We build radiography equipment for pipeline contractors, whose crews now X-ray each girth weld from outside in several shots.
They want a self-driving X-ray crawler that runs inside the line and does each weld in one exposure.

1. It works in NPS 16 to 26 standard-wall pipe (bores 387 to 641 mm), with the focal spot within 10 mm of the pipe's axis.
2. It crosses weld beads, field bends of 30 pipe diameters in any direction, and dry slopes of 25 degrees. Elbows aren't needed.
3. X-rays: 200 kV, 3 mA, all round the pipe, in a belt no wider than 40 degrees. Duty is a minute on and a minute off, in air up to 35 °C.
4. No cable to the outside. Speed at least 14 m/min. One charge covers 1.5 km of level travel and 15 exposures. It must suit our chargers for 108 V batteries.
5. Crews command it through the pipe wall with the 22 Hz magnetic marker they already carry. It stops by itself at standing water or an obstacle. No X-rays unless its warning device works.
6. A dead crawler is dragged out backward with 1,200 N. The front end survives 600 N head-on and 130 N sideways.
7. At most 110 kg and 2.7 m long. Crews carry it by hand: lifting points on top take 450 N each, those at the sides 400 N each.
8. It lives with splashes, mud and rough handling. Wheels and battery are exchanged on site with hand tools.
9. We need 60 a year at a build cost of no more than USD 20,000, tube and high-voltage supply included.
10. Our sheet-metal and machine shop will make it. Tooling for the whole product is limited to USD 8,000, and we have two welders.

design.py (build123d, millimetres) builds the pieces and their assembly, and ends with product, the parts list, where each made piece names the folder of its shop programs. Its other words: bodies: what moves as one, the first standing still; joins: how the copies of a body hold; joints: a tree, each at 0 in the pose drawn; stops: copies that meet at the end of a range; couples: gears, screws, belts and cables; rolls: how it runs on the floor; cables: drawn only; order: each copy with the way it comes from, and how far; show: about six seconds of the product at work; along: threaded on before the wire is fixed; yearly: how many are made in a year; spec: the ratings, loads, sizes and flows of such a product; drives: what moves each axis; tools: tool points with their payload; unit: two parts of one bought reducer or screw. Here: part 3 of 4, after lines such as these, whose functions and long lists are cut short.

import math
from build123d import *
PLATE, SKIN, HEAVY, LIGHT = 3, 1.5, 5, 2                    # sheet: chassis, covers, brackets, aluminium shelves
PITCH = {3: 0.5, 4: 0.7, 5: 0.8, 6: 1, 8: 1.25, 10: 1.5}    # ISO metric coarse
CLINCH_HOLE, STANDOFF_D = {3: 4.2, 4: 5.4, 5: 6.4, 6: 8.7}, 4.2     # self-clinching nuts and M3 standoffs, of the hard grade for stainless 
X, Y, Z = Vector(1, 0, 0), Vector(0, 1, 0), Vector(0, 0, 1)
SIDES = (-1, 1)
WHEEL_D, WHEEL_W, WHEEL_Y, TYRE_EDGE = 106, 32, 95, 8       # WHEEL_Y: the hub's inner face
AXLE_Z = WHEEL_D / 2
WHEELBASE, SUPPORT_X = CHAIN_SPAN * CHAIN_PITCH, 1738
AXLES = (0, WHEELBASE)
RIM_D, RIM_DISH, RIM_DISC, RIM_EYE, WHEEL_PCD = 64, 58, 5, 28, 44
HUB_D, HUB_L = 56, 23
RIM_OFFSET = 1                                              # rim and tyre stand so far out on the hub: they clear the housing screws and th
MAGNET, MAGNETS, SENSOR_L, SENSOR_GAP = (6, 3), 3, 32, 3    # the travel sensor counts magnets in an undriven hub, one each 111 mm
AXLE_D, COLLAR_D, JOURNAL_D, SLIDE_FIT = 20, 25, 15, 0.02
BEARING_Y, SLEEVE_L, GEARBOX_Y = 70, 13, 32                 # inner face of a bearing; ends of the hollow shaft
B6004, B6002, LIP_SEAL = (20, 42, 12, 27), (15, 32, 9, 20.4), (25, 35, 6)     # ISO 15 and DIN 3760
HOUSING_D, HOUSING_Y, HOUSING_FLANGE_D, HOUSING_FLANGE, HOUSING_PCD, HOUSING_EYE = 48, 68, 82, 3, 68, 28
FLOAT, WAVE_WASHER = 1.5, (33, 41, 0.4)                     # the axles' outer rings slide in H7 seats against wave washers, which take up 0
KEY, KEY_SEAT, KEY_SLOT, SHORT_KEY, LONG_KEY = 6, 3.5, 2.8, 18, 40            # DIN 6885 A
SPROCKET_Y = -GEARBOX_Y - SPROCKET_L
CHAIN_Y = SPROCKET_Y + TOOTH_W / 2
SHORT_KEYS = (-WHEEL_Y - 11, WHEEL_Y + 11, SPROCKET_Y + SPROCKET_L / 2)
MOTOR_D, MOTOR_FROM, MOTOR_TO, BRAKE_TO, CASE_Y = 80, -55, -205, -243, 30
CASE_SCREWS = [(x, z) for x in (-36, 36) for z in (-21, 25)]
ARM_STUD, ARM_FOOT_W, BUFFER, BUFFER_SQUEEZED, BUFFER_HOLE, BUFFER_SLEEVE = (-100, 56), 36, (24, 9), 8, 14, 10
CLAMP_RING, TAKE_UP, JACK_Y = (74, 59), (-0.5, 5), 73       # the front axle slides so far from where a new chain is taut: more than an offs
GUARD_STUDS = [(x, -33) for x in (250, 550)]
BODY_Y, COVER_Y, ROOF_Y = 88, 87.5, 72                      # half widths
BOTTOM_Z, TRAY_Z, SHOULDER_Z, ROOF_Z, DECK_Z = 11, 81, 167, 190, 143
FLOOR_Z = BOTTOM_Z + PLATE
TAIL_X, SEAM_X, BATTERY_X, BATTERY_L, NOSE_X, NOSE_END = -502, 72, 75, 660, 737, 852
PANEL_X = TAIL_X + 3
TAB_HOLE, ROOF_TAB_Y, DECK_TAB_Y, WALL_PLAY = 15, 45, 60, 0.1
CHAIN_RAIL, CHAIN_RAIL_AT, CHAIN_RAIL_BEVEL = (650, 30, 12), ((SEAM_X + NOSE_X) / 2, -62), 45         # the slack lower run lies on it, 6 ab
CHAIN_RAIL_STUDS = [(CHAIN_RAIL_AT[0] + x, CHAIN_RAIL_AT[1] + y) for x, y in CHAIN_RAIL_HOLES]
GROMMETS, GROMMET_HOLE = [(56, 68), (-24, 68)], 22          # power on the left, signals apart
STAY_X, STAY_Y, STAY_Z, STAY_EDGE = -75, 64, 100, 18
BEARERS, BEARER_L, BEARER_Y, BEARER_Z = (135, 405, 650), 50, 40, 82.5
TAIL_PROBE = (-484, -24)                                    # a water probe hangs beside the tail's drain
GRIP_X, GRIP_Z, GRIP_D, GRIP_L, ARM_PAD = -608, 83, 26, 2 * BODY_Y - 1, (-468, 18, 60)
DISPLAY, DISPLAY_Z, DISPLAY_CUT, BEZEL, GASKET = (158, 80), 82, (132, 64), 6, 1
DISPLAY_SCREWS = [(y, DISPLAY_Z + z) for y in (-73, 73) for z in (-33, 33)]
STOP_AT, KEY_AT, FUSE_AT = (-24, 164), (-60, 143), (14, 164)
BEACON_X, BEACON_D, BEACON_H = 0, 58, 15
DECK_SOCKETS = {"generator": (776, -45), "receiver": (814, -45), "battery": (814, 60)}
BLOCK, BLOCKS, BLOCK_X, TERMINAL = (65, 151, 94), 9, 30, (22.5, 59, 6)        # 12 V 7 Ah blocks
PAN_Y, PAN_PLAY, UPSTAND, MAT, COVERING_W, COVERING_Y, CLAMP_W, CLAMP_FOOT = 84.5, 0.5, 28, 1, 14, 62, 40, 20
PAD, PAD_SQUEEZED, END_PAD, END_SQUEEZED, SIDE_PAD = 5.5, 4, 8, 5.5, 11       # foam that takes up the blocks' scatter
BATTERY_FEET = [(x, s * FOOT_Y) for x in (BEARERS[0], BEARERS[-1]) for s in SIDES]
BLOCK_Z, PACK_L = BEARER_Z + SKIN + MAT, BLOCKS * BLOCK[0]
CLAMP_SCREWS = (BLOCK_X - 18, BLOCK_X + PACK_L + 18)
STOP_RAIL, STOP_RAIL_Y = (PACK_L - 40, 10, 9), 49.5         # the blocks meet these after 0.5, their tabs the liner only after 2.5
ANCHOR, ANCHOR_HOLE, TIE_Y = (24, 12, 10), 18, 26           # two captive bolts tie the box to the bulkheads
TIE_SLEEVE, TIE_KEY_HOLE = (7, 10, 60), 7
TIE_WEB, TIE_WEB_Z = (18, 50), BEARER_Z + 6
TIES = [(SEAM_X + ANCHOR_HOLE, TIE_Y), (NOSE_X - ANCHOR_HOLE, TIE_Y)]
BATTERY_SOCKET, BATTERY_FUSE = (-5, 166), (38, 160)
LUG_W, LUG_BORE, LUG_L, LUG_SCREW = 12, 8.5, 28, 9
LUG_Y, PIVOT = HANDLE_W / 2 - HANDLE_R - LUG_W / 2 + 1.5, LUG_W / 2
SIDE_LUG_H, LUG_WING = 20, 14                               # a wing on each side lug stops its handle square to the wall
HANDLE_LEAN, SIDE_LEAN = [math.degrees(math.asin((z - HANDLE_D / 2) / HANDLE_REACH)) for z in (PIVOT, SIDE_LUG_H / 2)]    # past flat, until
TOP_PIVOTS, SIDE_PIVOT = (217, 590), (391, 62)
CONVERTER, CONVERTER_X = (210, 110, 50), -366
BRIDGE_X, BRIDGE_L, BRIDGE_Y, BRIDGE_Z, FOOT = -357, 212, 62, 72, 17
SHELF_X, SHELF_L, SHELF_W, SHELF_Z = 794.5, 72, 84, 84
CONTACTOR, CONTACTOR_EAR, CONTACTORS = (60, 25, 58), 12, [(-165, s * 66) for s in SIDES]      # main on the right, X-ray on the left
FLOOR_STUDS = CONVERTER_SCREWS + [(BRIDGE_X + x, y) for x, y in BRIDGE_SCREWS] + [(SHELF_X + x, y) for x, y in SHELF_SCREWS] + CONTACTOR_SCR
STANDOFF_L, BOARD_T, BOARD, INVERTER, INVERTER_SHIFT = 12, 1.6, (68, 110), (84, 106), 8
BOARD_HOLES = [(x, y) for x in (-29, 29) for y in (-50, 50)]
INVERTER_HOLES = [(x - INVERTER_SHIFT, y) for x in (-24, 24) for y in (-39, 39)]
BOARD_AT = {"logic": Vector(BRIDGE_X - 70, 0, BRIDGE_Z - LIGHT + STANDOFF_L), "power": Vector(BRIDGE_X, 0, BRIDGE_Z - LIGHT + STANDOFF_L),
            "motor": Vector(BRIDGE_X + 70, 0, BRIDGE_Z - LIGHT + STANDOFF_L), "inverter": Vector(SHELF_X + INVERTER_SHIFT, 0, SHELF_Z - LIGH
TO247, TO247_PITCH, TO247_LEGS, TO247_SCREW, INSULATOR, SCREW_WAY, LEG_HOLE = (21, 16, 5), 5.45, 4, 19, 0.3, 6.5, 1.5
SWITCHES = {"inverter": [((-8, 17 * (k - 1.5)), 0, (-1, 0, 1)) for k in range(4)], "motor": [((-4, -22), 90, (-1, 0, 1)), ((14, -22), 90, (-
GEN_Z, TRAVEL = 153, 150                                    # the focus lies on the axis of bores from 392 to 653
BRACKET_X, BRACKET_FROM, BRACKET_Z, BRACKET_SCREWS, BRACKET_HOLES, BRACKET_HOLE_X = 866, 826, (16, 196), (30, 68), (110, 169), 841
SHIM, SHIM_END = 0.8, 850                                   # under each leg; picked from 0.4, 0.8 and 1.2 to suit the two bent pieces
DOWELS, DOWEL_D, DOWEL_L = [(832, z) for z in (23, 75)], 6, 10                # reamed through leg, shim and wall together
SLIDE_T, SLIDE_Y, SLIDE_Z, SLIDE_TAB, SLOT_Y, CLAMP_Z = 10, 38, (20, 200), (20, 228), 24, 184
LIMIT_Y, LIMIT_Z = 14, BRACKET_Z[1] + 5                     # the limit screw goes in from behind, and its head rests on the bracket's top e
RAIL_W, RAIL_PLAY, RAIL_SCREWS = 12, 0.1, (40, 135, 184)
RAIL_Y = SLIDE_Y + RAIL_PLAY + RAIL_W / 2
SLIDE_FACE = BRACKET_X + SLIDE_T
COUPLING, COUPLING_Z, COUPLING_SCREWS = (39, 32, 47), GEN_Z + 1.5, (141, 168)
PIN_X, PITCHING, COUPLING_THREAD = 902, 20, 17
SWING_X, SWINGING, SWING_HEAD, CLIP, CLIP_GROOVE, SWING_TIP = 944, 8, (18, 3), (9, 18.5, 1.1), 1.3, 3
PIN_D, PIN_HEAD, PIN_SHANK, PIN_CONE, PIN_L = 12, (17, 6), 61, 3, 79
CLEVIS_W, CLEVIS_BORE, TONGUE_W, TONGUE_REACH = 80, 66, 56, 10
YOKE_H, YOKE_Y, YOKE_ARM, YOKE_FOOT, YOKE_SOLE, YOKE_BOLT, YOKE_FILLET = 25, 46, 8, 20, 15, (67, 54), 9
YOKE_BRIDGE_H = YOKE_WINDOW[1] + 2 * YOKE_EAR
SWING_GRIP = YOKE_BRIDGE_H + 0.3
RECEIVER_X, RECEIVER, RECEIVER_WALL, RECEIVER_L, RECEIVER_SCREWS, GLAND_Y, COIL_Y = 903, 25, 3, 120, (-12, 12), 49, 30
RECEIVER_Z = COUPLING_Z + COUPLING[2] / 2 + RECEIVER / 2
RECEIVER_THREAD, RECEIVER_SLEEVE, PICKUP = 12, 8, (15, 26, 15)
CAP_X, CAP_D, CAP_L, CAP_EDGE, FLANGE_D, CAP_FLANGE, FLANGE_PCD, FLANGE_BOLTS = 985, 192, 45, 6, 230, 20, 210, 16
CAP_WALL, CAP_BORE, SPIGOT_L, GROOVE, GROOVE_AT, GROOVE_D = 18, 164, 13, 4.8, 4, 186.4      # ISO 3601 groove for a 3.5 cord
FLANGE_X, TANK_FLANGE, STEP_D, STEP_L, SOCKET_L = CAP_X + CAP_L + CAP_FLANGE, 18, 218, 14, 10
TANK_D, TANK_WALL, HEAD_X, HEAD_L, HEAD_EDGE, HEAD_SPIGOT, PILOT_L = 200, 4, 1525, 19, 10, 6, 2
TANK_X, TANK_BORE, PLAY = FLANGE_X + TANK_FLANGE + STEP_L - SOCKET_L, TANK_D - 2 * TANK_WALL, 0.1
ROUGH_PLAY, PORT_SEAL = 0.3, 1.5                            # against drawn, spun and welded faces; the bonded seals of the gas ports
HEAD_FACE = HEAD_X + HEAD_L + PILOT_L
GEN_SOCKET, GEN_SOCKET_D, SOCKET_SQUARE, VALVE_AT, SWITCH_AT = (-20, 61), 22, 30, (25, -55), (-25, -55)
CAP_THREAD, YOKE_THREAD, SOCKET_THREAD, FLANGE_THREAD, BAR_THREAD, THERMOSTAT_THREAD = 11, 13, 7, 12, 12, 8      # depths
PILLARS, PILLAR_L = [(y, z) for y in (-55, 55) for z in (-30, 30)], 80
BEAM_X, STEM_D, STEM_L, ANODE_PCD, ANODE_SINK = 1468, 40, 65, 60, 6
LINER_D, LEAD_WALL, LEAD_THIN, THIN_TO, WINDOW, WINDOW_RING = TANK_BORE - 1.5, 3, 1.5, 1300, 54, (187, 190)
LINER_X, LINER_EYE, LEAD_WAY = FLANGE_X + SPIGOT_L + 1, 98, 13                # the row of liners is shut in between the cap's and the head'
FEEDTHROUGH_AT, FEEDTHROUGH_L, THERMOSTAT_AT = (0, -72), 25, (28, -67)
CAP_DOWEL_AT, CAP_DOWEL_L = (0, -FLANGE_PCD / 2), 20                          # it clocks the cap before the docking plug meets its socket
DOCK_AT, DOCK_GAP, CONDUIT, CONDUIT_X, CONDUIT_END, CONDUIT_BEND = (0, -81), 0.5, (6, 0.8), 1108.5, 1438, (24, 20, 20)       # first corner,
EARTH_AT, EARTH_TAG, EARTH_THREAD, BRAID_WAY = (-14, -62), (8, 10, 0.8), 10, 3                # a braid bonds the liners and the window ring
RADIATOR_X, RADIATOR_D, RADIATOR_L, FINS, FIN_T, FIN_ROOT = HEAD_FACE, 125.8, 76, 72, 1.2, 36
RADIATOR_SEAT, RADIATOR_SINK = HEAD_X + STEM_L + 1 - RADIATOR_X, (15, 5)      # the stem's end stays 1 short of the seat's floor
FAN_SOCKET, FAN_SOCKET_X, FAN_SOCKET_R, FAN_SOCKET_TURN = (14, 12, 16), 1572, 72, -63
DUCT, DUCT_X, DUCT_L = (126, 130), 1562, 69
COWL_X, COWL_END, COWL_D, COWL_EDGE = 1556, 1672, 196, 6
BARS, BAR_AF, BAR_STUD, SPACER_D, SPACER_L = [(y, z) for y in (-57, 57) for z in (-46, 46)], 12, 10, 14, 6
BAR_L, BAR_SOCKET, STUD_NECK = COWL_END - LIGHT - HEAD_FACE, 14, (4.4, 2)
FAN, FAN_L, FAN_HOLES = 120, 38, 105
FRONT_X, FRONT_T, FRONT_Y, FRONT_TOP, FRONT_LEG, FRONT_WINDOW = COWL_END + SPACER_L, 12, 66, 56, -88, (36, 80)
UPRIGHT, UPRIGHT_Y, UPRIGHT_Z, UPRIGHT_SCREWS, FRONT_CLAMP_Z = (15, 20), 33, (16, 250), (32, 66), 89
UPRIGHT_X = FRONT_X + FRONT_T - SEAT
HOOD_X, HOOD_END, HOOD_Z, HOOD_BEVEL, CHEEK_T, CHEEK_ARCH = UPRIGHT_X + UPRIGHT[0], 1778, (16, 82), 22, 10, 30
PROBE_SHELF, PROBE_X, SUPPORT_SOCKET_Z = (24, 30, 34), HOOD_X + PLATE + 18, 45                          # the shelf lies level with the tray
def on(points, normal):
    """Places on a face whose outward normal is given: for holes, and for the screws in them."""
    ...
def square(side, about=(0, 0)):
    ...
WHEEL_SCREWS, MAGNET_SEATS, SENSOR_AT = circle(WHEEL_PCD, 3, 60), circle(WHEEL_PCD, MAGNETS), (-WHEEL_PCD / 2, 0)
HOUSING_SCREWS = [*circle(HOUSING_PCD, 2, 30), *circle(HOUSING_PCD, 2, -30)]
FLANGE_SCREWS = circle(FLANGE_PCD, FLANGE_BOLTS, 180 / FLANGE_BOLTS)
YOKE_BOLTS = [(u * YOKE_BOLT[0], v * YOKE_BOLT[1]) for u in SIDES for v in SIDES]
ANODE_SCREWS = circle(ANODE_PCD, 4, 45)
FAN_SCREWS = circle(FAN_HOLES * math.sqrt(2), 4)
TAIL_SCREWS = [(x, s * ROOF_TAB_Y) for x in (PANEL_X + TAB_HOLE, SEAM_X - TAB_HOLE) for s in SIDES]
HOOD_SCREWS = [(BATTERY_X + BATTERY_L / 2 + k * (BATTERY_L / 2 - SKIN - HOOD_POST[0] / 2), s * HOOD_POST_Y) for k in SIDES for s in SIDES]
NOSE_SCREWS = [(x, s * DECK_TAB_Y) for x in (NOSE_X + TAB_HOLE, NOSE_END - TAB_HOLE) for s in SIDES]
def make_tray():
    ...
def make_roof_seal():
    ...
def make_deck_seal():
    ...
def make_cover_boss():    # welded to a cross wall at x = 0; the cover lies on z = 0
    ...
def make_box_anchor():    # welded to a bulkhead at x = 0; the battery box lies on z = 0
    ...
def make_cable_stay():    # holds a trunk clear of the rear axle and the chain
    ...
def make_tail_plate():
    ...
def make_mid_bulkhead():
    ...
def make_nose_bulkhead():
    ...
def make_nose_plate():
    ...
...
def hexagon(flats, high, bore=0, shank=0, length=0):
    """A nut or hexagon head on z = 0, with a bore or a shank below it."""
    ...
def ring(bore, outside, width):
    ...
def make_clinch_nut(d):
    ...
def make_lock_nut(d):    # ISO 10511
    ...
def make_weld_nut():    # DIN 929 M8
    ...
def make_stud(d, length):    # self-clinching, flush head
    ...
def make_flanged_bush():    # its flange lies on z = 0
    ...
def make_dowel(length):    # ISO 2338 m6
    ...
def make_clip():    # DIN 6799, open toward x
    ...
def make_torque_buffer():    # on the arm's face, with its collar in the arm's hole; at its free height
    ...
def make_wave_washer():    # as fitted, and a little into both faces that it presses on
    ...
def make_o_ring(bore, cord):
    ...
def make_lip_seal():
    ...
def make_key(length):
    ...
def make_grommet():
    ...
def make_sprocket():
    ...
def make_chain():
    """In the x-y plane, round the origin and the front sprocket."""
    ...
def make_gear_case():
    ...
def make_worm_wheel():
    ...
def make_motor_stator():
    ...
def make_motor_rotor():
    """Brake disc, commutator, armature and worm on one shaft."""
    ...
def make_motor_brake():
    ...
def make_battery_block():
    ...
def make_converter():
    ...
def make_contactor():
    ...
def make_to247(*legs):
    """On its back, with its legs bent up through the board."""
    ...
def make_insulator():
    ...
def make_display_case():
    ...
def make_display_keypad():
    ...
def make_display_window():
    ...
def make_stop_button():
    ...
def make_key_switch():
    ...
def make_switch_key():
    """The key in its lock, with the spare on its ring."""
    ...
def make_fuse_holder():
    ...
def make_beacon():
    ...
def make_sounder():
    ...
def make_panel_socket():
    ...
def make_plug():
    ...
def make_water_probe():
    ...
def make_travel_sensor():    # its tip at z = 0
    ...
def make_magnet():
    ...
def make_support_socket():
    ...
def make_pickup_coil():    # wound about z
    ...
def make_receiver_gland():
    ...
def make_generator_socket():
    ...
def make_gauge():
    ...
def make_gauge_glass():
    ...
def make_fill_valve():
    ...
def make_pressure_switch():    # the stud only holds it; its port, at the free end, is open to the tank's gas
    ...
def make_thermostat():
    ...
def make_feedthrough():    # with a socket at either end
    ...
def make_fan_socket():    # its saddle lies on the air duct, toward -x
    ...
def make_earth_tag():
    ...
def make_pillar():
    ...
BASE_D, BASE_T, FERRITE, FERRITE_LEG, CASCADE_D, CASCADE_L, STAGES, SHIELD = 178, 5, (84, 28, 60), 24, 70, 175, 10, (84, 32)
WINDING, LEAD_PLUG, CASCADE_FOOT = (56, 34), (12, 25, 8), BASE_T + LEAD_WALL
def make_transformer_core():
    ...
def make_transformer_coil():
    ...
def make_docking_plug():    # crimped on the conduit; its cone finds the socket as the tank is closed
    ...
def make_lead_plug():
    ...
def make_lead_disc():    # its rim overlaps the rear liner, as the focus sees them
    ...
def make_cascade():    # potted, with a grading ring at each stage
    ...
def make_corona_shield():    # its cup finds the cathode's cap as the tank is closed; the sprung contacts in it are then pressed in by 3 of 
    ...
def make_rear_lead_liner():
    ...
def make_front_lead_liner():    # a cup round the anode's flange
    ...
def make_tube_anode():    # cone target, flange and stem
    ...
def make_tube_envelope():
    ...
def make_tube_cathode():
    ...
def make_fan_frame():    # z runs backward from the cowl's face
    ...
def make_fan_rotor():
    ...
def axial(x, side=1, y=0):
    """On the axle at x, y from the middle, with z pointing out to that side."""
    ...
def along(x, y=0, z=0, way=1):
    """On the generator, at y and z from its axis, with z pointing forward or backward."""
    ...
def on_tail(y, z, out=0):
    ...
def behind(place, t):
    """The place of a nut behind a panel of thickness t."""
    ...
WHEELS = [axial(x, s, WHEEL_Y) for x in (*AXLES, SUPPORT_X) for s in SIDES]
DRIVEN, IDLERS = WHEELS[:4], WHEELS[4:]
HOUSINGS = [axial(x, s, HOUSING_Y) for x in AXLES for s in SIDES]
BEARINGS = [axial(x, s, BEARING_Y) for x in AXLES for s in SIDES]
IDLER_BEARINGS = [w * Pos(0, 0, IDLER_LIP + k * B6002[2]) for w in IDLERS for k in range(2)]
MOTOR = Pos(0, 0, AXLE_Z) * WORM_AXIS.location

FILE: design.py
# each handle's frame: y along its pivots, x toward its bar, z out of the face that it lies on
HANDLES = [Pos(TOP_PIVOTS[0], 0, ROOF_Z), Pos(TOP_PIVOTS[1], 0, ROOF_Z) * Rot(0, 0, 180),
           *[Plane((SIDE_PIVOT[0], s * BODY_Y, SIDE_PIVOT[1]), x_dir=-Z, z_dir=Y * s).location for s in SIDES]]
PIVOTS = [at * Pos(0, 0, z) for at, z in zip(HANDLES, (PIVOT, PIVOT, SIDE_LUG_H / 2, SIDE_LUG_H / 2))]
LUGS = [h * Pos(0, s * LUG_Y) for h in HANDLES for s in SIDES]
SIDE_LUGS = [at * Pos(0, s * LUG_Y) * Rot(90 - 90 * s, 0, 0) for at in PIVOTS[2:] for s in SIDES]
LUG_SCREWS = [at * Pos(k * LUG_SCREW, 0, 0) for at in LUGS for k in SIDES]
# each cross wall's outer face, with x pointing into its room
WALLS = [Pos(PANEL_X, 0, 0), Pos(SEAM_X, 0, 0) * Rot(0, 0, 180), Pos(NOSE_X, 0, 0), Pos(NOSE_END, 0, 0) * Rot(0, 0, 180)]
BOSSES = [at * Pos(PLATE, s * y, z - SKIN) for walls, y, z in ((WALLS[:2], ROOF_TAB_Y, ROOF_Z), (WALLS[2:], DECK_TAB_Y, DECK_Z)) for at in walls for s in SIDES]
JACKS = [(s * JACK_Y, AXLE_Z) for s in SIDES]
PIN, SWING, LEG_Y = Pos(PIN_X, 0, GEN_Z), Pos(SWING_X, 0, GEN_Z), BODY_Y + SHIM + HEAVY
PORTS = [along(CAP_X, way=-1), along(CAP_X, *VALVE_AT, -1), along(HEAD_FACE, *FEEDTHROUGH_AT)]
SOCKETS = [*[Pos(x, y, DECK_Z) for x, y in DECK_SOCKETS.values()], Plane((BATTERY_X + BATTERY_L, *BATTERY_SOCKET), x_dir=Y, z_dir=X).location]
FUSES = [on_tail(*FUSE_AT), *on([(BATTERY_X + BATTERY_L, *BATTERY_FUSE)], X)]
BEACON, ARM_Z = Pos(BEACON_X, 0, ROOF_Z), FLOOR_Z + BUFFER_SQUEEZED
PROBES = on([(PROBE_X, 0, BOTTOM_Z), (*TAIL_PROBE, BOTTOM_Z)], -Z)
SUPPORT_SOCKET = Plane((HOOD_X, 0, SUPPORT_SOCKET_Z), x_dir=Y, z_dir=-X).location
SENSOR = axial(SUPPORT_X + SENSOR_AT[0], -1, WHEEL_Y - SENSOR_GAP)
FAN_SOCKET_PLACE = along(FAN_SOCKET_X) * Rot(0, 0, FAN_SOCKET_TURN) * Pos(FAN_SOCKET_R, 0, 0)
# inside and outside the feedthrough, on the fan's lead, and on the support's
LEAD_PLUGS = [behind(PORTS[2], FEEDTHROUGH_L - PORT_SEAL), PORTS[2] * Pos(0, 0, PORT_SEAL + 8), FAN_SOCKET_PLACE * Pos(0, 0, FAN_SOCKET[2]), SUPPORT_SOCKET * Pos(0, 0, 3)]
SCREEN = on_tail(0, DISPLAY_Z, 0.8 * GASKET)
BOARD_SCREWS = [BOARD_AT[b] + Vector(x, y) for b in BOARD_AT for x, y in (INVERTER_HOLES if b == "inverter" else BOARD_HOLES)]
# on the face that cools them: the bridge's four transistors, the motor's transistor and its freewheel diode
SINKS = [Pos(BOARD_AT[b] + Vector(*at, LIGHT - STANDOFF_L)) * Rot(0, 0, turn) for b in SWITCHES for at, turn, _ in SWITCHES[b]]
BLOCK_XS = [BATTERY_X + BLOCK_X + (k + 0.5) * BLOCK[0] for k in range(BLOCKS)]
PACK_X = BATTERY_X + BLOCK_X + PACK_L / 2
TRANSFORMER_X, FAN_X, WASHER = CAP_X + CAP_WALL + PILLAR_L, COWL_END - LIGHT, 1.6

if __name__ == "__main__":
    bearer, tail_arm, edge_seal, side_pad, handle, lug = make_bearer(), make_tail_arm(), make_edge_seal(), make_side_pad(), make_handle(), make_handle_lug()
    sleeve, housing, drive_hub, idler_hub, rim, tyre = make_axle_sleeve(), make_bearing_housing(), make_drive_hub(), make_idler_hub(), make_wheel_rim(), make_tyre()
    rail, receiver_cap, spacer_bar, plate_spacer, upright, cheek = make_guide_rail(), make_receiver_cap(), make_spacer_bar(), make_plate_spacer(), make_upright(), make_support_cheek()
    sprocket, short_key, lip_seal, grommet, block, pickup = make_sprocket(), make_key(SHORT_KEY), make_lip_seal(), make_grommet(), make_battery_block(), make_pickup_coil()
    socket, plug, fuse_holder, pillar, contactor, water_probe = make_panel_socket(), make_plug(), make_fuse_holder(), make_pillar(), make_contactor(), make_water_probe()
    side_lug, anchor, tie_sleeve, stop_rail, clamp_pad, shim = make_side_lug(), make_box_anchor(), make_tie_sleeve(), make_stop_rail(), make_clamp_pad(), make_bracket_shim()
    wave_washer, dowel, bush, transistor, insulator, clinch_3 = make_wave_washer(), make_dowel(DOWEL_L), make_flanged_bush(), make_to247(-1, 0, 1), make_insulator(), make_clinch_nut(3)
    inner_6004, outer_6004 = ring(B6004[0], B6004[3], B6004[2]), ring(B6004[3], B6004[1], B6004[2])
    inner_6002, outer_6002 = ring(B6002[0], B6002[3], B6002[2]), ring(B6002[3], B6002[1], B6002[2])
    panel_nut, small_nut, clinch_4, clinch_5, standoff = hexagon(27, 4, 22), hexagon(15, 3, 12), make_clinch_nut(4), make_clinch_nut(5), ring(3, STANDOFF_D, STANDOFF_L)
    washer, axle_washer, idler_washer, clamp_bolt, set_screw = ring(6.4, 12, WASHER), make_axle_washer(), ring(6.4, 18, WASHER), hexagon(10, 4, shank=6, length=25), make_set_screw(6, 12)
    boss, stay, roof_seal, deck_seal, clamp_ring, foot, end_pad = make_cover_boss(), make_cable_stay(), make_roof_seal(), make_deck_seal(), make_clamp_ring(), make_battery_foot(), make_end_pad()
    floor_stud, rail_stud, weld_nut, jack_screw, jack_nut, jack_lock = make_stud(4, 12), make_stud(4, 25), make_weld_nut(), hexagon(10, 4, shank=6, length=35), make_clinch_nut(6), hexagon(10, 5.2, 6)
    hood_post, tie_web, buffer, rail_washer, magnet, lead_plug = make_hood_post(), make_tie_web(), make_torque_buffer(), ring(4.3, 9, 0.8), make_magnet(), make_lead_plug()
    port_seal, receiver_sleeve = ring(10.1, 16, PORT_SEAL), ring(4.3, RECEIVER_SLEEVE, RECEIVER - RECEIVER_WALL)
    cap = {size: make_cap_screw(*size) for size in ((3, 10), (4, 8), (4, 35), (4, 50), (5, 16), (5, 25), (6, 8), (6, 14), (6, 16), (6, 25), (6, 30), (6, 70), (8, 45))}
    button = {size: make_button_screw(*size) for size in ((3, 6), (3, 8), (4, 6), (4, 8), (4, 16), (4, 25), (5, 6), (5, 12), (6, 16), (8, 16))}
    sunk = {size: make_sunk_screw(*size) for size in ((5, 25), (8, 25))}
    lock_nut = {d: make_lock_nut(d) for d in (4, 5, 6)}

    assembly = Compound(children=[
        Pos(0, 0, 0) * make_tray(),  # Tray-1
        Pos(PANEL_X, 0, 0) * make_tail_plate(),  # Tail plate-1
        Pos(SEAM_X - PLATE, 0, 0) * make_mid_bulkhead(),  # Mid bulkhead-1
        Pos(NOSE_X, 0, 0) * make_nose_bulkhead(),  # Nose bulkhead-1
        Pos(NOSE_END - PLATE, 0, 0) * make_nose_plate(),  # Nose plate-1
        *[at * boss for at in BOSSES],  # Cover boss
        *[Pos(x, TIE_Y, BEARER_Z) * Rot(0, 0, turn) * anchor for x, turn in ((SEAM_X, 0), (NOSE_X, 180))],  # Box anchor
        *[Pos(STAY_X, 0, 0) * Rot(0, 0, turn) * stay for turn in (0, 180)],  # Cable stay
        *[Pos(x, y, BOTTOM_Z) * floor_stud for x, y in FLOOR_STUDS + GUARD_STUDS],  # Floor stud
        Pos(*ARM_STUD, BOTTOM_Z) * make_stud(6, 35),  # Torque arm stud-1
        *[Pos(x, y, BOTTOM_Z) * rail_stud for x, y in CHAIN_RAIL_STUDS],  # Chain rail stud
        *[at * weld_nut for s in SIDES for at in on([(BRACKET_HOLE_X, s * (BODY_Y - PLATE), z) for z in BRACKET_SCREWS], Y * -s)],  # Weld nut
        *[Pos(x, 0, 0) * bearer for x in BEARERS],  # Bearer
        *[Pos(GRIP_X, s * (BODY_Y + HEAVY / 2), GRIP_Z) * Rot(90, 0, 0) * tail_arm for s in SIDES],  # Tail arm
        Pos(GRIP_X, 0, GRIP_Z) * Rot(90, 0, 0) * make_grip_bar(),  # Grip bar-1
        Pos(GRIP_X, 0, GRIP_Z) * Rot(90, 0, 0) * make_grip_sleeve(),  # Grip sleeve-1
        *[at * button[6, 16] for s in SIDES for at in on([(GRIP_X, s * (BODY_Y + HEAVY), GRIP_Z)], Y * s)],  # Grip screw
        *[Pos((TAIL_X + NOSE_END) / 2, s * (BODY_Y - PLATE / 2), TRAY_Z) * edge_seal for s in SIDES],  # Edge seal
        *[at * roof_seal for at in WALLS[:2]],  # Roof seal
        *[at * deck_seal for at in WALLS[2:]],  # Deck seal
        *[at * grommet for at in on([(x, y, z) for x in (SEAM_X - PLATE, NOSE_X) for y, z in GROMMETS] + [(STAY_X - PLATE / 2, s * STAY_Y, STAY_Z) for s in SIDES], X)],  # Grommet
        Pos(0, 0, 0) * make_tail_cover(),  # Tail cover-1
        Pos(NOSE_X, 0, 0) * make_nose_cover(),  # Nose cover-1
        *[Pos(x, y, z) * button[4, 6] for screws, z in ((TAIL_SCREWS, ROOF_Z), (NOSE_SCREWS, DECK_Z), (HOOD_SCREWS, ROOF_Z)) for x, y in screws],  # Cover screw

        Pos(0, 0, AXLE_Z) * make_gear_case(),  # Gear case-1
        axial(0) * make_worm_wheel(),  # Worm wheel-1
        MOTOR * make_motor_stator(),  # Motor stator-1
        MOTOR * make_motor_rotor(),  # Motor rotor-1
        MOTOR * make_motor_brake(),  # Motor brake-1
        Pos(0, 0, AXLE_Z) * make_torque_arm(),  # Torque arm-1
        *[at * cap[6, 14] for at in on([(x, CASE_Y + HEAVY, AXLE_Z + z) for x, z in CASE_SCREWS], Y)],  # Gear case screw
        *[at * buffer for at in on([(*ARM_STUD, ARM_Z)], -Z) + on([(*ARM_STUD, ARM_Z + HEAVY)], Z)],  # Torque buffer
        Pos(*ARM_STUD, FLOOR_Z) * ring(6.4, BUFFER_SLEEVE, HEAVY + 2 * BUFFER_SQUEEZED),  # Buffer sleeve-1
        Pos(*ARM_STUD, ARM_Z + HEAVY + BUFFER_SQUEEZED) * ring(6.6, 22, 2),  # Buffer washer-1
        Pos(*ARM_STUD, ARM_Z + HEAVY + BUFFER_SQUEEZED + 2) * lock_nut[6],  # Torque arm nut-1
        axial(AXLES[0]) * make_rear_axle(),  # Rear axle-1
        axial(AXLES[1]) * make_front_axle(),  # Front axle-1
        axial(AXLES[0]) * make_key(LONG_KEY),  # Long key-1
        *[axial(x, 1, y) * short_key for x in AXLES for y in SHORT_KEYS],  # Key
        *[axial(x, 1, SPROCKET_Y) * sprocket for x in AXLES],  # Sprocket
        axial(0, 1, CHAIN_Y) * make_chain(),  # Chain-1
        Pos(0, 0, 0) * make_chain_guard(),  # Chain guard-1
        Pos(NOSE_X + PLATE, 0, 0) * make_chain_hood(),  # Chain hood-1
        Pos(*CHAIN_RAIL_AT, FLOOR_Z) * make_chain_rail(),  # Chain rail-1
        *[Pos(x, y, FLOOR_Z + CHAIN_RAIL[2]) * rail_washer for x, y in CHAIN_RAIL_STUDS],  # Chain rail washer
        *[Pos(x, y, FLOOR_Z + CHAIN_RAIL[2] + 0.8) * lock_nut[4] for x, y in CHAIN_RAIL_STUDS],  # Chain rail nut
        *[Pos(x, y, FLOOR_Z + SKIN) * lock_nut[4] for x, y in GUARD_STUDS],  # Guard nut
        *[at * jack_nut for at in on([(NOSE_X + PLATE, y, z) for y, z in JACKS], X)],  # Jack nut
        *[at * jack_screw for at in on([(AXLES[1] - HOUSING_D / 2 - 35, y, z) for y, z in JACKS], -X)],  # Jack screw
        *[at * jack_lock for at in on([(NOSE_X, y, z) for y, z in JACKS], -X)],  # Jack lock nut
        *[at * sleeve for at in [b * Pos(0, 0, B6004[2]) for b in BEARINGS] + [axial(x, 1, -BEARING_Y) for x in AXLES]],  # Axle sleeve
        *[at * housing for at in HOUSINGS],  # Bearing housing
        *[at * Pos(0, 0, BODY_Y - PLATE - HEAVY - HOUSING_Y) * clamp_ring for at in HOUSINGS],  # Clamp ring
        *[at * Pos(x, y, BODY_Y + HOUSING_FLANGE - HOUSING_Y) * button[5, 12] for at in HOUSINGS for x, y in HOUSING_SCREWS],  # Housing screw
        *[at * inner_6004 for at in BEARINGS],  # Axle bearing inner
        *[at * outer_6004 for at in BEARINGS],  # Axle bearing outer
        *[at * Pos(0, 0, B6004[2]) * wave_washer for at in BEARINGS],  # Wave washer
        *[at * Pos(0, 0, B6004[2] + FLOAT) * lip_seal for at in BEARINGS],  # Lip seal
        *[at * drive_hub for at in DRIVEN],  # Drive hub
        *[at * idler_hub for at in IDLERS],  # Idler hub
        *[at * Pos(x, y, 0) * magnet for at in IDLERS for x, y in MAGNET_SEATS],  # Magnet
        *[at * inner_6002 for at in IDLER_BEARINGS],  # Idler bearing inner
        *[at * outer_6002 for at in IDLER_BEARINGS],  # Idler bearing outer
        *[at * Pos(0, 0, HUB_L) * axle_washer for at in DRIVEN],  # Axle washer
        *[at * Pos(0, 0, HUB_L) * idler_washer for at in IDLERS],  # Idler washer
        *[at * Pos(0, 0, HUB_L + (RIM_DISC if at in DRIVEN else WASHER)) * button[6, 16] for at in WHEELS],  # Axle screw
        *[at * Pos(0, 0, RIM_OFFSET) * rim for at in WHEELS],  # Wheel rim
        *[at * Pos(0, 0, RIM_OFFSET) * tyre for at in WHEELS],  # Tyre
        *[at * Pos(x, y, HUB_L + RIM_DISC) * cap[6, 16] for at in WHEELS for x, y in WHEEL_SCREWS],  # Wheel screw

        on_tail(0, DISPLAY_Z) * make_panel_gasket(),  # Panel gasket-1
        SCREEN * make_display_case(),  # Display case-1
        SCREEN * make_display_keypad(),  # Display keypad-1
        SCREEN * make_display_window(),  # Display window-1
        *[at * button[3, 8] for at in on([(PANEL_X + PLATE, y, z) for y, z in DISPLAY_SCREWS], X)],  # Display screw
        on_tail(*STOP_AT) * make_stop_button(),  # Stop button-1
        on_tail(*KEY_AT) * make_key_switch(),  # Key switch-1
        on_tail(*KEY_AT) * make_switch_key(),  # Switch key-1
        *[at * fuse_holder for at in FUSES],  # Fuse holder
        BEACON * make_beacon(),  # Beacon-1
        BEACON * make_sounder(),  # Sounder-1
        *[at * water_probe for at in PROBES],  # Water probe
        SUPPORT_SOCKET * make_support_socket(),  # Support socket-1
        SENSOR * make_travel_sensor(),  # Travel sensor-1
        behind(SENSOR, WHEEL_Y - SENSOR_GAP - BODY_Y + CHEEK_T) * hexagon(13, 4, 8),  # Sensor nut-1
        *[at * socket for at in SOCKETS],  # Panel socket
        *[at * plug for at in SOCKETS],  # Plug
        along(CAP_X, *GEN_SOCKET, -1) * plug,  # Generator plug-1
        *[behind(at, t) * panel_nut for at, t in (*[(s, SKIN) for s in SOCKETS], (BEACON, SKIN), (on_tail(*STOP_AT), PLATE), (on_tail(*KEY_AT), PLATE))],  # Panel nut
        *[behind(at, t) * small_nut for at, t in ((FUSES[0], PLATE), (FUSES[1], SKIN), (SUPPORT_SOCKET, PLATE), (PROBES[1], PLATE))],  # Small panel nut
        Pos(CONVERTER_X, 0, FLOOR_Z) * make_converter(),  # Converter-1
        *[Pos(x, y, FLOOR_Z) * contactor for x, y in CONTACTORS],  # Contactor
        Pos(BRIDGE_X, 0, 0) * make_board_bridge(),  # Board bridge-1
        Pos(SHELF_X, 0, 0) * make_inverter_shelf(),  # Inverter shelf-1
        *[Pos(x, y, FLOOR_Z + LIGHT) * lock_nut[4] for x, y in FLOOR_STUDS],  # Floor nut
        *[Pos(at - Z * STANDOFF_L) * standoff for at in BOARD_SCREWS],  # Standoff
        Pos(BOARD_AT["logic"]) * make_logic_board(),  # Logic board-1
        Pos(BOARD_AT["power"]) * make_power_board(),  # Power board-1
        Pos(BOARD_AT["motor"]) * make_motor_board(),  # Motor board-1
        Pos(BOARD_AT["inverter"]) * make_inverter_board(),  # Inverter board-1
        *[Pos(at + Z * BOARD_T) * button[3, 6] for at in BOARD_SCREWS],  # Board screw
        *[at * Pos(0, 0, INSULATOR) * transistor for at in SINKS[:4]],  # Bridge transistor
        SINKS[4] * Pos(0, 0, INSULATOR) * transistor,  # Motor transistor-1
        SINKS[5] * Pos(0, 0, INSULATOR) * make_to247(-1, 1),  # Freewheel diode-1
        *[at * Pos(0, 0, INSULATOR) * insulator for at in SINKS],  # Insulator
        *[at * Pos(-TO247_SCREW, 0, INSULATOR + TO247[2]) * cap[3, 10] for at in SINKS],  # Transistor screw
        *[behind(at * Pos(-TO247_SCREW, 0, 0), LIGHT) * clinch_3 for at in SINKS],  # Transistor nut

        Pos(BATTERY_X, 0, 0) * make_battery_pan(),  # Battery pan-1
        *[Pos(x, y, BEARER_Z) * foot for x, y in BATTERY_FEET],  # Battery foot
        *[Pos(x, y, BEARER_Z + SKIN) * tie_sleeve for x, y in TIES],  # Tie sleeve
        *[Pos(BATTERY_X + BATTERY_L / 2 + s * (BATTERY_L / 2 - SKIN - TIE_WEB[0] / 2), TIE_Y + TIE_SLEEVE[1] / 2, TIE_WEB_Z + TIE_WEB[1] / 2) * Rot(-90, 0, 0) * tie_web for s in SIDES],  # Tie web
        *[Pos(x, y, BEARER_Z + SKIN + TIE_SLEEVE[2]) * cap[6, 70] for x, y in TIES],  # Tie bolt
        Pos(BATTERY_X, 0, 0) * make_battery_hood(),  # Battery hood-1
        Pos(PACK_X, COVERING_Y, ROOF_Z - SKIN - MAT) * make_terminal_liner(),  # Terminal liner-1
        *[Pos(PACK_X, s * STOP_RAIL_Y, ROOF_Z - SKIN - STOP_RAIL[2]) * stop_rail for s in SIDES],  # Stop rail
        Pos(BATTERY_X, 0, 0) * make_battery_clamp(),  # Battery clamp-1
        Pos(PACK_X, 0, BLOCK_Z - MAT) * make_battery_mat(),  # Battery mat-1
        *[Pos(PACK_X, 0, z - PAD) * clamp_pad for z in (BLOCK_Z + BLOCK[2] + PAD_SQUEEZED, ROOF_Z - SKIN)],  # Clamp pad
        *[Pos(PACK_X + s * (PACK_L / 2 + END_SQUEEZED), 0, BLOCK_Z + BLOCK[2] / 2) * Rot(0, -90 * s, 0) * end_pad for s in SIDES],  # End pad
        *[Pos(PACK_X, s * (PAN_Y - SKIN), BEARER_Z + UPSTAND - 11) * Rot(90 * s, 0, 0) * side_pad for s in SIDES],  # Side pad
        *[Pos(x, 0, BLOCK_Z) * block for x in BLOCK_XS],  # Battery block
        *[Pos(x, y, ROOF_Z - SKIN) * hood_post for x, y in HOOD_SCREWS],  # Hood post
        *[at * clinch_5 for at in on([(BATTERY_X + x, 0, BEARER_Z) for x in CLAMP_SCREWS], -Z)],  # Clinch nut
        *[Pos(BATTERY_X + x, 0, BEARER_Z + 2 * SKIN) * button[5, 6] for x in CLAMP_SCREWS],  # Battery clamp screw
        *[at * Rot(0, lean, 0) * handle for at, lean in zip(PIVOTS, (HANDLE_LEAN, HANDLE_LEAN, 0, 0))],  # Handle
        *[at * lug for at in LUGS[:4]],  # Handle lug
        *[at * side_lug for at in SIDE_LUGS],  # Side lug
        *[at * Pos(0, 0, LUG_W) * button[4, 16] for at in LUG_SCREWS[:8]],  # Top lug screw
        *[at * Pos(0, 0, SIDE_LUG_H) * button[4, 25] for at in LUG_SCREWS[8:]],  # Side lug screw
        *[behind(at, t) * clinch_4 for places, t in ((LUG_SCREWS[:8], SKIN), (LUG_SCREWS[8:], PLATE)) for at in places],  # Lug nut

        Pos(BRACKET_X, 0, 0) * make_nose_bracket(),  # Nose bracket-1
        Pos(BRACKET_X - HEAVY, 0, 0) * make_nut_bar(),  # Nut bar-1
        *[Pos(0, s * (BODY_Y + SHIM / 2), 0) * Rot(90, 0, 0) * shim for s in SIDES],  # Bracket shim
        *[at * button[8, 16] for s in SIDES for at in on([(BRACKET_HOLE_X, s * LEG_Y, z) for z in BRACKET_SCREWS], Y * s)],  # Bracket screw
        *[at * dowel for s in SIDES for at in on([(x, s * LEG_Y, z) for x, z in DOWELS], Y * -s)],  # Dowel
        *[Pos(BRACKET_X, s * RAIL_Y, 0) * rail for s in SIDES],  # Guide rail
        *[at * cap[5, 16] for at in on([(SLIDE_FACE, s * RAIL_Y, z) for s in SIDES for z in RAIL_SCREWS], X)],  # Rail screw
        along(BRACKET_X, 0, -GEN_Z) * make_slide_plate(),  # Slide plate-1
        *[at * washer for at in on([(SLIDE_FACE, s * SLOT_Y, CLAMP_Z) for s in SIDES] + [(HOOD_X, s * UPRIGHT_Y, FRONT_CLAMP_Z) for s in SIDES], X)],  # Clamp washer
        *[at * clamp_bolt for at in on([(SLIDE_FACE + WASHER, s * SLOT_Y, CLAMP_Z) for s in SIDES], X)],  # Rear clamp bolt
        along(BRACKET_X, LIMIT_Y, LIMIT_Z - GEN_Z, -1) * cap[6, 8],  # Rear limit screw-1
        Pos(SLIDE_FACE, 0, COUPLING_Z) * make_coupling_block(),  # Coupling block-1
        *[at * sunk[8, 25] for at in on([(BRACKET_X, 0, z) for z in COUPLING_SCREWS], -X)],  # Coupling screw
        *[at * bush for s in SIDES for at in on([(PIN_X, s * COUPLING[1] / 2, GEN_Z)], Y * s)],  # Coupling bush
        PIN * Pos(0, -CLEVIS_W / 2, 0) * Rot(-90, 0, 0) * make_coupling_pin(),  # Coupling pin-1
        PIN * make_clevis(),  # Clevis-1
        Pos(CAP_X, 0, GEN_Z) * make_yoke(),  # Yoke-1
        *[at * bush for s in SIDES for at in on([(SWING_X, 0, GEN_Z + s * YOKE_H / 2)], Z * s)],  # Swing bush
        SWING * Pos(0, 0, YOKE_BRIDGE_H / 2) * make_swing_pin(),  # Swing pin-1
        SWING * Pos(0, 0, YOKE_BRIDGE_H / 2 - SWING_GRIP - CLIP_GROOVE) * make_clip(),  # Swing clip-1
        *[along(CAP_X - YOKE_SOLE, y, z, -1) * cap[6, 25] for y, z in YOKE_BOLTS],  # Generator screw
        Pos(RECEIVER_X, 0, RECEIVER_Z) * make_receiver_case(),  # Receiver case-1
        *[Pos(RECEIVER_X, s * RECEIVER_L / 2, RECEIVER_Z) * Rot(-90 * s, 0, 0) * receiver_cap for s in SIDES],  # Receiver cap
        *[Pos(RECEIVER_X, s * COIL_Y, RECEIVER_Z + (PICKUP[2] - RECEIVER) / 2 + RECEIVER_WALL) * Rot(0, turn, 0) * pickup for s, turn in zip(SIDES, (0, 90))],  # Pick-up coil
        Pos(RECEIVER_X, GLAND_Y, RECEIVER_Z + RECEIVER / 2) * make_receiver_gland(),  # Receiver gland-1
        *[Pos(RECEIVER_X, y, RECEIVER_Z - RECEIVER / 2 + RECEIVER_WALL) * receiver_sleeve for y in RECEIVER_SCREWS],  # Receiver sleeve
        *[Pos(RECEIVER_X, y, RECEIVER_Z + RECEIVER / 2) * cap[4, 35] for y in RECEIVER_SCREWS],  # Receiver screw

        along(CAP_X) * make_end_cap(),  # End cap-1
        along(FLANGE_X + GROOVE_AT + GROOVE / 2) * make_o_ring(186, 3.5),  # Cap seal-1
        *[along(CAP_X + CAP_L, y, z, -1) * cap[6, 30] for y, z in FLANGE_SCREWS],  # Flange screw
        along(CAP_X, *GEN_SOCKET, -1) * make_generator_socket(),  # Generator socket-1
        along(CAP_X - 0.6, *GEN_SOCKET) * make_o_ring(24, 1.8),  # Socket seal-1
        *[along(CAP_X - 3, y, z, -1) * button[3, 8] for y, z in square(SOCKET_SQUARE, GEN_SOCKET)],  # Socket screw
        *[at * port_seal for at in PORTS],  # Port seal
        PORTS[0] * Pos(0, 0, PORT_SEAL) * make_gauge(),  # Gauge-1
        PORTS[0] * Pos(0, 0, PORT_SEAL) * make_gauge_glass(),  # Gauge glass-1
        PORTS[1] * Pos(0, 0, PORT_SEAL) * make_fill_valve(),  # Fill valve-1
        along(CAP_X + CAP_WALL, *SWITCH_AT) * make_pressure_switch(),  # Pressure switch-1
        *[along(CAP_X + CAP_WALL, y, z) * pillar for y, z in PILLARS],  # Pillar
        along(TRANSFORMER_X) * make_transformer_core(),  # Transformer core-1
        along(TRANSFORMER_X) * make_transformer_coil(),  # Transformer coil-1
        along(TRANSFORMER_X) * make_lead_disc(),  # Lead disc-1
        along(TRANSFORMER_X) * make_cascade(),  # Cascade-1
        along(TRANSFORMER_X) * make_corona_shield(),  # Corona shield-1
        along(TRANSFORMER_X + CASCADE_FOOT + DOCK_GAP, *DOCK_AT) * make_docking_plug(),  # Docking plug-1
        along(CONDUIT_X, *DOCK_AT) * make_conduit(),  # Conduit-1
        *[at * lead_plug for at in LEAD_PLUGS],  # Lead plug
        along(HEAD_X, *EARTH_AT) * make_earth_tag(),  # Earth tag-1
        behind(along(HEAD_X, *EARTH_AT), EARTH_TAG[2]) * button[4, 8],  # Earth screw-1
        along(FLANGE_X - CAP_DOWEL_L / 2, *CAP_DOWEL_AT) * make_dowel(CAP_DOWEL_L),  # Cap dowel-1
        *[along(TRANSFORMER_X + BASE_T, y, z) * cap[6, 16] for y, z in PILLARS],  # Transformer screw
        along(FLANGE_X) * make_tank_flange(),  # Tank flange-1
        along(TANK_X) * make_tank_tube(),  # Tank tube-1
        along(HEAD_X) * make_tank_head(),  # Tank head-1
        along(LINER_X) * make_rear_lead_liner(),  # Rear lead liner-1
        along(BEAM_X - WINDOW / 2) * make_window_ring(),  # Window ring-1
        along(BEAM_X + WINDOW / 2) * make_front_lead_liner(),  # Front lead liner-1
        along(HEAD_X) * make_tube_anode(),  # Tube anode-1
        along(HEAD_X) * make_tube_envelope(),  # Tube envelope-1
        along(HEAD_X) * make_tube_cathode(),  # Tube cathode-1
        along(HEAD_X - 1.15) * make_o_ring(77, 3),  # Anode seal-1
        *[along(HEAD_FACE - ANODE_SINK, y, z) * cap[5, 25] for y, z in ANODE_SCREWS],  # Anode screw
        PORTS[2] * Pos(0, 0, PORT_SEAL) * make_feedthrough(),  # Feedthrough-1
        along(HEAD_FACE, *THERMOSTAT_AT) * make_thermostat(),  # Thermostat-1
        along(RADIATOR_X) * make_radiator(),  # Radiator-1
        along(RADIATOR_X + RADIATOR_L - RADIATOR_SINK[1]) * cap[8, 45],  # Radiator screw-1
        along(DUCT_X) * make_air_duct(),  # Air duct-1
        FAN_SOCKET_PLACE * make_fan_socket(),  # Fan socket-1
        *[along(HEAD_FACE, y, z) * spacer_bar for y, z in BARS],  # Spacer bar

        along(HEAD_X + HEAD_L) * make_vent_ring(),  # Vent ring-1
        along(COWL_END, way=-1) * make_cowl(),  # Cowl-1
        along(FAN_X, way=-1) * make_fan_frame(),  # Fan frame-1
        along(FAN_X, way=-1) * make_fan_rotor(),  # Fan rotor-1
        *[along(COWL_END, y, z) * cap[4, 50] for y, z in FAN_SCREWS],  # Fan screw
        *[along(FAN_X - FAN_L, y, z, -1) * lock_nut[4] for y, z in FAN_SCREWS],  # Fan nut
        *[along(COWL_END, y, z) * plate_spacer for y, z in BARS],  # Plate spacer
        along(FRONT_X) * make_front_plate(),  # Front plate-1
        *[along(FRONT_X + FRONT_T, y, z) * cap[6, 30] for y, z in BARS],  # Front plate screw

        *[Pos(UPRIGHT_X, s * UPRIGHT_Y, 0) * upright for s in SIDES],  # Upright
        *[at * sunk[5, 25] for at in on([(UPRIGHT_X, s * UPRIGHT_Y, z) for s in SIDES for z in UPRIGHT_SCREWS], -X)],  # Upright screw
        *[at * lock_nut[5] for at in on([(HOOD_X + PLATE, s * UPRIGHT_Y, z) for s in SIDES for z in UPRIGHT_SCREWS], X)],  # Upright nut
        *[Pos(UPRIGHT_X + UPRIGHT[0] / 2, s * UPRIGHT_Y, UPRIGHT_Z[1]) * cap[4, 8] for s in SIDES],  # Front limit screw
        *[at * cap[6, 25] for at in on([(HOOD_X + WASHER, s * UPRIGHT_Y, FRONT_CLAMP_Z) for s in SIDES], X)],  # Front clamp screw
        Pos(SUPPORT_X, 0, 0) * make_support_hood(),  # Support hood-1
        Pos(HOOD_X + PLATE, 0, 0) * make_probe_shelf(),  # Probe shelf-1
        *[Pos(SUPPORT_X, s * (BODY_Y - CHEEK_T / 2), AXLE_Z) * Rot(90, 0, 0) * cheek for s in SIDES],  # Support cheek
        axial(SUPPORT_X) * make_support_axle(),  # Support axle-1
        *[at * set_screw for at in on([(SUPPORT_X, s * (BODY_Y - CHEEK_T / 2), AXLE_Z - AXLE_D / 2 - 12) for s in SIDES], -Z)],  # Set screw
    ])


# ================================================================ the product
STAINLESS, ALUMINIUM, POLISHED = "stainless steel 304", "aluminium 6061-T6", "polished stainless steel"
RED, GREY = "#b8230f paint", "#5c655f paint"


def made(material, finish, *names, **more):
    return {n: {"folder": n.lower().replace(" ", "_"), "material": material, "finish": finish, **more} for n in names}


def bought(name, finish=None, grams=None, material=None, threads=()):
    facts = {"bought": name, "finish": finish, "grams": grams, "material": material, "threads": list(threads)}
    return {k: v for k, v in facts.items() if v}


def thread(male, d, start, end, pitch=None):
    """start and end: points, or heights on the z axis."""
    start, end = [list(p) if isinstance(p, tuple) else [0, 0, p] for p in (start, end)]
    return {"male": male, "d": d, "pitch": pitch or PITCH.get(d, 1), "from": start, "to": end}


def some(name, *numbers):
    return [f"{name}-{n}" for n in numbers]


def run(name, first, last):
    return some(name, *range(first, last + 1))


def put(copies, way=None, travel=40, **more):
    step = {"put": [copies] if isinstance(copies, str) else copies, **more}
    return {**step, "from": list(way), "travel": travel} if way is not None else step


def group(name, *steps):
    return {"group": name, "steps": list(steps)}


GEARMOTOR = "worm gearbox motor 24 V 250 W 3000 rpm, 60:1, hollow shaft 20, with spring-applied brake 24 V 2 N m"
XRAY_TUBE = "panoramic X-ray tube 200 kV 3 mA, cone target"
TRANSFORMER = "high-voltage unit 90 V 20 kHz to 200 kV DC, 600 W: ferrite transformer, ten-stage cascade rectifier, floating 24 V filament driver, kV divider and mA shunt"
SCREEN_UNIT, BLOWER = "text display 24 V 3 W, 2 lines, with keypad", "brushless fan motor with impeller, 120 x 38, 24 V 18 W, 4300 rpm"
ALARM, LOCK, MANOMETER = "LED beacon with sounder 24 V 2 W", "key switch 22 mm, 125 V DC 0.5 A", "pressure gauge 40 mm, 0 to 1 MPa, M10x1"
BLACK_STEEL, BLACK_PLASTIC = "blackened steel", "black plastic"

pieces = {
    **made(STAINLESS, POLISHED, "Tray", "Tail plate", "Tail arm", "Tail cover", "Nose cover", "Battery hood", "Handle lug", "Side lug", "Nose bracket", "Support hood"),
    **made(STAINLESS, POLISHED, "Support cheek", threads=[thread(False, 8, (*SENSOR_AT, -CHEEK_T / 2), (*SENSOR_AT, CHEEK_T / 2), 1)]),
    **made("structural steel S355", "chrome", "Handle"),
    **made(STAINLESS, "stainless steel", "Mid bulkhead", "Nose bulkhead", "Nose plate", "Bearer", "Grip bar", "Battery pan", "Battery clamp", "Torque arm", "Axle sleeve",
           "Support axle", "Guide rail", "Plate spacer", "Upright", "Cover boss", "Cable stay", "Clamp ring", "Chain guard", "Battery foot", "Nut bar", "Box anchor", "Tie sleeve", "Bracket shim",
           "Tie web", "Hood post", "Chain hood", "Axle washer", "Swing pin"),
    **made(STAINLESS, "stainless steel", "Probe shelf", threads=[thread(False, 12, (PROBE_X - HOOD_X - PLATE, 0, BOTTOM_Z), (PROBE_X - HOOD_X - PLATE, 0, BOTTOM_Z + PLATE))]),
    **made("acetal (POM)", BLACK_PLASTIC, "Chain rail"),
    **made("brass C260", "brass", "Conduit"),
    **made(STAINLESS, "stainless steel", "Coupling pin", threads=[thread(True, 10, PIN_SHANK + PIN_CONE, PIN_L)]),
    **made("steel C45", "nickel", "Clevis", threads=[thread(False, 10, (0, CLEVIS_W / 2, 0), (0, CLEVIS_BORE + 1 - CLEVIS_W / 2, 0))]),
    **made(STAINLESS, "stainless steel", "Spacer bar", threads=[thread(True, 6, -STUD_NECK[1], -BAR_STUD), thread(False, 6, BAR_L, BAR_L - BAR_SOCKET)]),
    **made("steel C45", "nickel", "Rear axle", "Front axle"),
    **made(ALUMINIUM, "aluminium", "Bearing housing", "Drive hub", "Idler hub", "Wheel rim", "Slide plate", "Coupling block", "Front plate", "Receiver cap", "Yoke"),
    **made("aluminium 6063-T6", "aluminium", "Receiver case", "Air duct", "Window ring"),
    **made("aluminium 6063-T6", "black anodised aluminium", "Radiator"),
    **made("aluminium 5052-H32", "aluminium", "Board bridge", "Inverter shelf"),
    **made(ALUMINIUM, RED, "End cap"),
    **made("aluminium 3003-H14", RED, "Cowl"),
    **made(ALUMINIUM, GREY, "Tank flange", "Tank tube"),
    **made(ALUMINIUM, GREY, "Tank head", threads=[thread(False, 6, (x, y, HEAD_FACE - HEAD_X), (x, y, HEAD_FACE - HEAD_X - BAR_THREAD)) for x, y in BARS]),
    **made(ALUMINIUM, "black anodised aluminium", "Vent ring"),
    **made("rubber NR", "#5d6355 rubber", "Tyre"),
    **made("rubber EPDM", "black rubber", "Grip sleeve", "Panel gasket", "Battery mat", "Terminal liner", "Stop rail"),
    **made("foam", "grey foam", "Edge seal", "Roof seal", "Deck seal"),    # closed-cell EPDM
    **made("foam", "black foam", "Clamp pad", "Side pad", "End pad"),
    **made("FR4", "green plastic", "Logic board", "Power board", "Motor board", "Inverter board"),

    "Gear case": bought(GEARMOTOR, "#8f9aa3 paint", 1200, "aluminium", [thread(False, 6, (x, CASE_Y, z), (x, CASE_Y - 12, z)) for x, z in CASE_SCREWS]),
    "Worm wheel": bought(GEARMOTOR, "bronze", 700, "phosphor bronze"),
    "Motor stator": bought(GEARMOTOR, "black paint", 2000, "steel"),
    "Motor rotor": bought(GEARMOTOR, "steel", 1400, "steel"),
    "Motor brake": bought(GEARMOTOR, "zinc steel", 900, "steel"),
    "Sprocket": bought("sprocket 06B-1, 14 teeth, bore 20 with keyway", BLACK_STEEL, 100, "steel"),
    "Chain": bought("roller chain 06B-1, 178 links", "steel", 700, "steel"),
    "Key": bought("parallel key DIN 6885 A 6x6x18", "steel", 5, "steel"),
    "Long key": bought("parallel key DIN 6885 A 6x6x40", "steel", 11, "steel"),
    "Axle bearing inner": bought("BEARING 6004"), "Axle bearing outer": bought("BEARING 6004"),
    "Idler bearing inner": bought("BEARING 6002"), "Idler bearing outer": bought("BEARING 6002"),
    "Lip seal": bought("rotary shaft lip seal 25x35x6 NBR", "black rubber", 5, "rubber NBR"),
    "Grommet": bought("rubber grommet 15 x 22, for 3 mm sheet", "black rubber", 3, "rubber EPDM"),
    "Torque buffer": bought("rubber buffer with collar, 24 x 10 x 9, 60 Shore A", "black rubber", 4, "rubber NBR"),
    "Buffer sleeve": bought("spacer sleeve for M6, 10 x 21", "stainless steel", 8, STAINLESS),
    "Buffer washer": bought("large washer DIN 440 M6, 22 x 2", "stainless steel", 5, STAINLESS),
    "Idler washer": bought("large washer ISO 7093 M6, 18 x 1.6", "stainless steel", 3, STAINLESS),
    "Weld nut": bought("weld nut DIN 929 M8", "stainless steel", 6, STAINLESS, [thread(False, 8, -0.9, 6.5)]),
    "Wave washer": {**bought("wave spring washer for bearings of 42, 33 x 41 x 0.4, 3.5 high when free", BLACK_STEEL, 1.5, "spring steel"), "flexible": True},
    **{n: bought("flanged plain bush ISO 3547, 12 x 14 x 12, bronze with PTFE lining", "bronze", 5, "phosphor bronze") for n in ("Coupling bush", "Swing bush")},
    "Swing clip": bought("DIN6799 9", "stainless steel"),
    "Magnet": bought("MAGNET 6x3", "nickel"),
    "Receiver sleeve": bought("spacer sleeve for M4, 8 x 22", "aluminium", 2, "aluminium"),

    "Battery block": bought("sealed lead-acid battery 12 V 7 Ah", "dark grey plastic", 2300, "ABS"),
    "Converter": bought("potted DC/DC converter 72 to 144 V in, 24 V 800 W out, 33 A, conduction cooled", "aluminium", 1400, "aluminium"),
    "Contactor": bought("sealed DC contactor 250 V DC 25 A, 300 A making, coil 110 V DC 4 W", BLACK_PLASTIC, 190, "PBT-GF30"),
    "Bridge transistor": bought("MOSFET IRFP4668 200 V 130 A, TO-247", BLACK_PLASTIC, 6, "bakelite"),
    "Motor transistor": bought("MOSFET IRFP4468 100 V 195 A, TO-247", BLACK_PLASTIC, 6, "bakelite"),
    "Freewheel diode": bought("Schottky diode 100 V 60 A, TO-247-2", BLACK_PLASTIC, 6, "bakelite"),
    "Insulator": bought("thermal insulating pad for TO-247, glass-filled silicone 0.3, 0.5 K/W", "light grey rubber", 0.3, "silicone"),
    "Display case": bought(SCREEN_UNIT, "light grey plastic", 230, "ABS", [thread(False, 3, (y, z - DISPLAY_Z, 0), (y, z - DISPLAY_Z, 5)) for y, z in DISPLAY_SCREWS]),    # in brass inserts
    "Display keypad": bought(SCREEN_UNIT, "#4a7794 plastic", 10, "PC"),
    "Display window": bought(SCREEN_UNIT, "#a9dc2a plastic", 1, "PC"),
    "Stop button": bought("latching stop button 22 mm, 125 V DC 0.5 A", BLACK_PLASTIC, 45, "PA6", [thread(True, 22, 0, -14)]),
    "Key switch": bought(LOCK, "chrome", 55, "zinc", [thread(True, 22, 0, -14)]),
    "Switch key": bought(LOCK, "nickel", 14, "brass"),
    "Fuse holder": bought("panel fuse holder 125 V DC with time-lag fuse: 1 A in the tail, 12 A in the battery box", BLACK_PLASTIC, 10, "bakelite", [thread(True, 12, 0, -14)]),
    "Sounder": bought(ALARM, "white plastic", 15, "ABS"),
    "Beacon": bought(ALARM, "#c62b14 plastic", 35, "PC", [thread(True, 22, 0, -14)]),
    "Water probe": bought("two-pin water probe M12x1, 5 V", "white plastic", 8, "acetal (POM)", [thread(True, 12, 0, -16)]),
    "Travel sensor": bought("reed switch in a threaded barrel M8x1 x 32, 30 V 0.1 A", "nickel", 8, "brass", [thread(True, 8, 0, -SENSOR_L, 1)]),
    "Sensor nut": bought("panel nut M8x1", "nickel", 3, "brass", [thread(False, 8, 0, 4, 1)]),
    "Support socket": bought("keyed panel socket M8x1 in an M12x1 body, 30 V 1.5 A", "nickel", 10, "brass", [thread(True, 12, 0, -12), thread(True, 8, 3, 3 + LEAD_PLUG[2], 1)]),
    "Panel socket": bought("keyed circular panel socket M22x1, 14 poles, 250 V 10 A", "chrome", 28, "zinc", [thread(True, 22, 0, -12), thread(True, 22, 3, 13)]),
    **{n: bought("keyed circular cable plug M22x1, 14 poles, 250 V 10 A, " + shell, finish, 50, "zinc", [thread(False, 22, 4, 13)])
       for n, shell, finish in (("Plug", "black shell", "black paint"), ("Generator plug", "bright shell", "chrome"))},
    "Panel nut": bought("panel nut M22x1", "nickel", 7, "brass", [thread(False, 22, 0, 4)]),
    "Small panel nut": bought("panel nut M12x1", "nickel", 2, "brass", [thread(False, 12, 0, 3)]),
    "Pick-up coil": bought("potted magnetic pick-up coil, 15 x 15 x 26", BLACK_PLASTIC, 22, "PBT-GF30"),
    "Receiver gland": bought("cable gland M8x1 for 3 to 5 mm", BLACK_PLASTIC, 3, "PA6", [thread(True, 8, 0, -5, 1)]),

    "Generator socket": bought("hermetic keyed flange socket M22x1, 14 poles, 250 V 10 A", "chrome", 75, "brass", [thread(True, 22, 3, 13)]),
    "Gauge": bought(MANOMETER, "black paint", 55, "brass", [thread(True, 10, 0, -12, 1)]),
    "Gauge glass": bought(MANOMETER, "white plastic", 3, "acrylic"),
    "Fill valve": bought("SF6 fill valve M10x1 with cap", "brass", 25, "brass", [thread(True, 10, 0, -12, 1)]),
    "Pressure switch": bought("gas density switch with sealed reference, for use inside the tank, opens under 0.45 MPa absolute, 24 V 1 A, M6 stud", "stainless steel", 40, STAINLESS, [thread(True, 6, 0, -8)]),
    "Thermostat": bought("bimetal temperature switch, opens at 85 C, 24 V 1 A, M4 stud, push-on tabs", "aluminium", 6, "aluminium", [thread(True, 4, 0, -6)]),
    "Feedthrough": bought("hermetic feedthrough M10x1, 6 poles, keyed socket M8x1 at each end", "nickel", 24, "brass",
                          [thread(True, 10, 0, -FEEDTHROUGH_L, 1), thread(True, 8, -FEEDTHROUGH_L, -FEEDTHROUGH_L - LEAD_PLUG[2], 1), thread(True, 8, 8, 8 + LEAD_PLUG[2], 1)]),
    "Fan socket": bought("keyed cable socket M8x1 on a saddle, 30 V 1.5 A", BLACK_PLASTIC, 6, "PBT-GF30", [thread(True, 8, FAN_SOCKET[2], FAN_SOCKET[2] + LEAD_PLUG[2], 1)]),
    "Docking plug": bought("keyed blind-mating plug, 6 poles, 30 V 1.5 A, crimp sleeve for 6", "nickel", 9, "brass"),
    "Earth tag": bought("solder tag M4, tinned", "nickel", 0.5, "brass"),
    "Port seal": bought("bonded seal M10, 16 x 1.5, steel ring with EPDM lip", "zinc steel", 1, "steel"),
    "Pillar": bought("hexagon spacer M6 x 80, male and female", "zinc steel", 53, "steel", [thread(True, 6, 0, -9), thread(False, 6, PILLAR_L, PILLAR_L - 14)]),
    # the high-voltage unit and the lead liners are made to order by their suppliers
    "Transformer core": bought(TRANSFORMER, "steel", 1500, "steel"),
    "Transformer coil": bought(TRANSFORMER, "copper", 450, "copper"),
    "Lead disc": bought(TRANSFORMER, "dark grey paint", 830, "lead"),
    "Cascade": bought(TRANSFORMER, "#c9a24a plastic", 1500, "bakelite"),
    "Corona shield": bought(TRANSFORMER, "aluminium", 250, "aluminium"),
    "Lead plug": bought("keyed circular cable plug M8x1, 6 poles, 30 V 1.5 A", "nickel", 8, "brass", [thread(False, 8, 0, LEAD_PLUG[2], 1)]),
    "Tube anode": bought(XRAY_TUBE, "copper", 1900, "copper", [thread(False, 8, STEM_L, STEM_L - 20), *[thread(False, 5, (x, y, 0), (x, y, -12)) for x, y in ANODE_SCREWS]]),
    "Tube envelope": bought(XRAY_TUBE, "clear", 260, "glass"),
    "Tube cathode": bought(XRAY_TUBE, "nickel", 200, "steel"),
    "Rear lead liner": bought("bare lead shielding sleeve 190.5 x 377, wall 1.5 and 3", "steel", 5220, "lead"),
    "Front lead liner": bought("bare lead shielding cup 190.5 x 24 x 3", "steel", 1140, "lead"),
    "Fan frame": bought(BLOWER, BLACK_PLASTIC, 200, "PBT-GF30"),
    "Fan rotor": bought(BLOWER, BLACK_PLASTIC, 90, "PBT-GF30"),
    **{n: bought(f"ORING {size}", material="rubber EPDM") for n, size in (("Cap seal", "186x3.5"), ("Anode seal", "77x3"), ("Socket seal", "24x1.8"))},
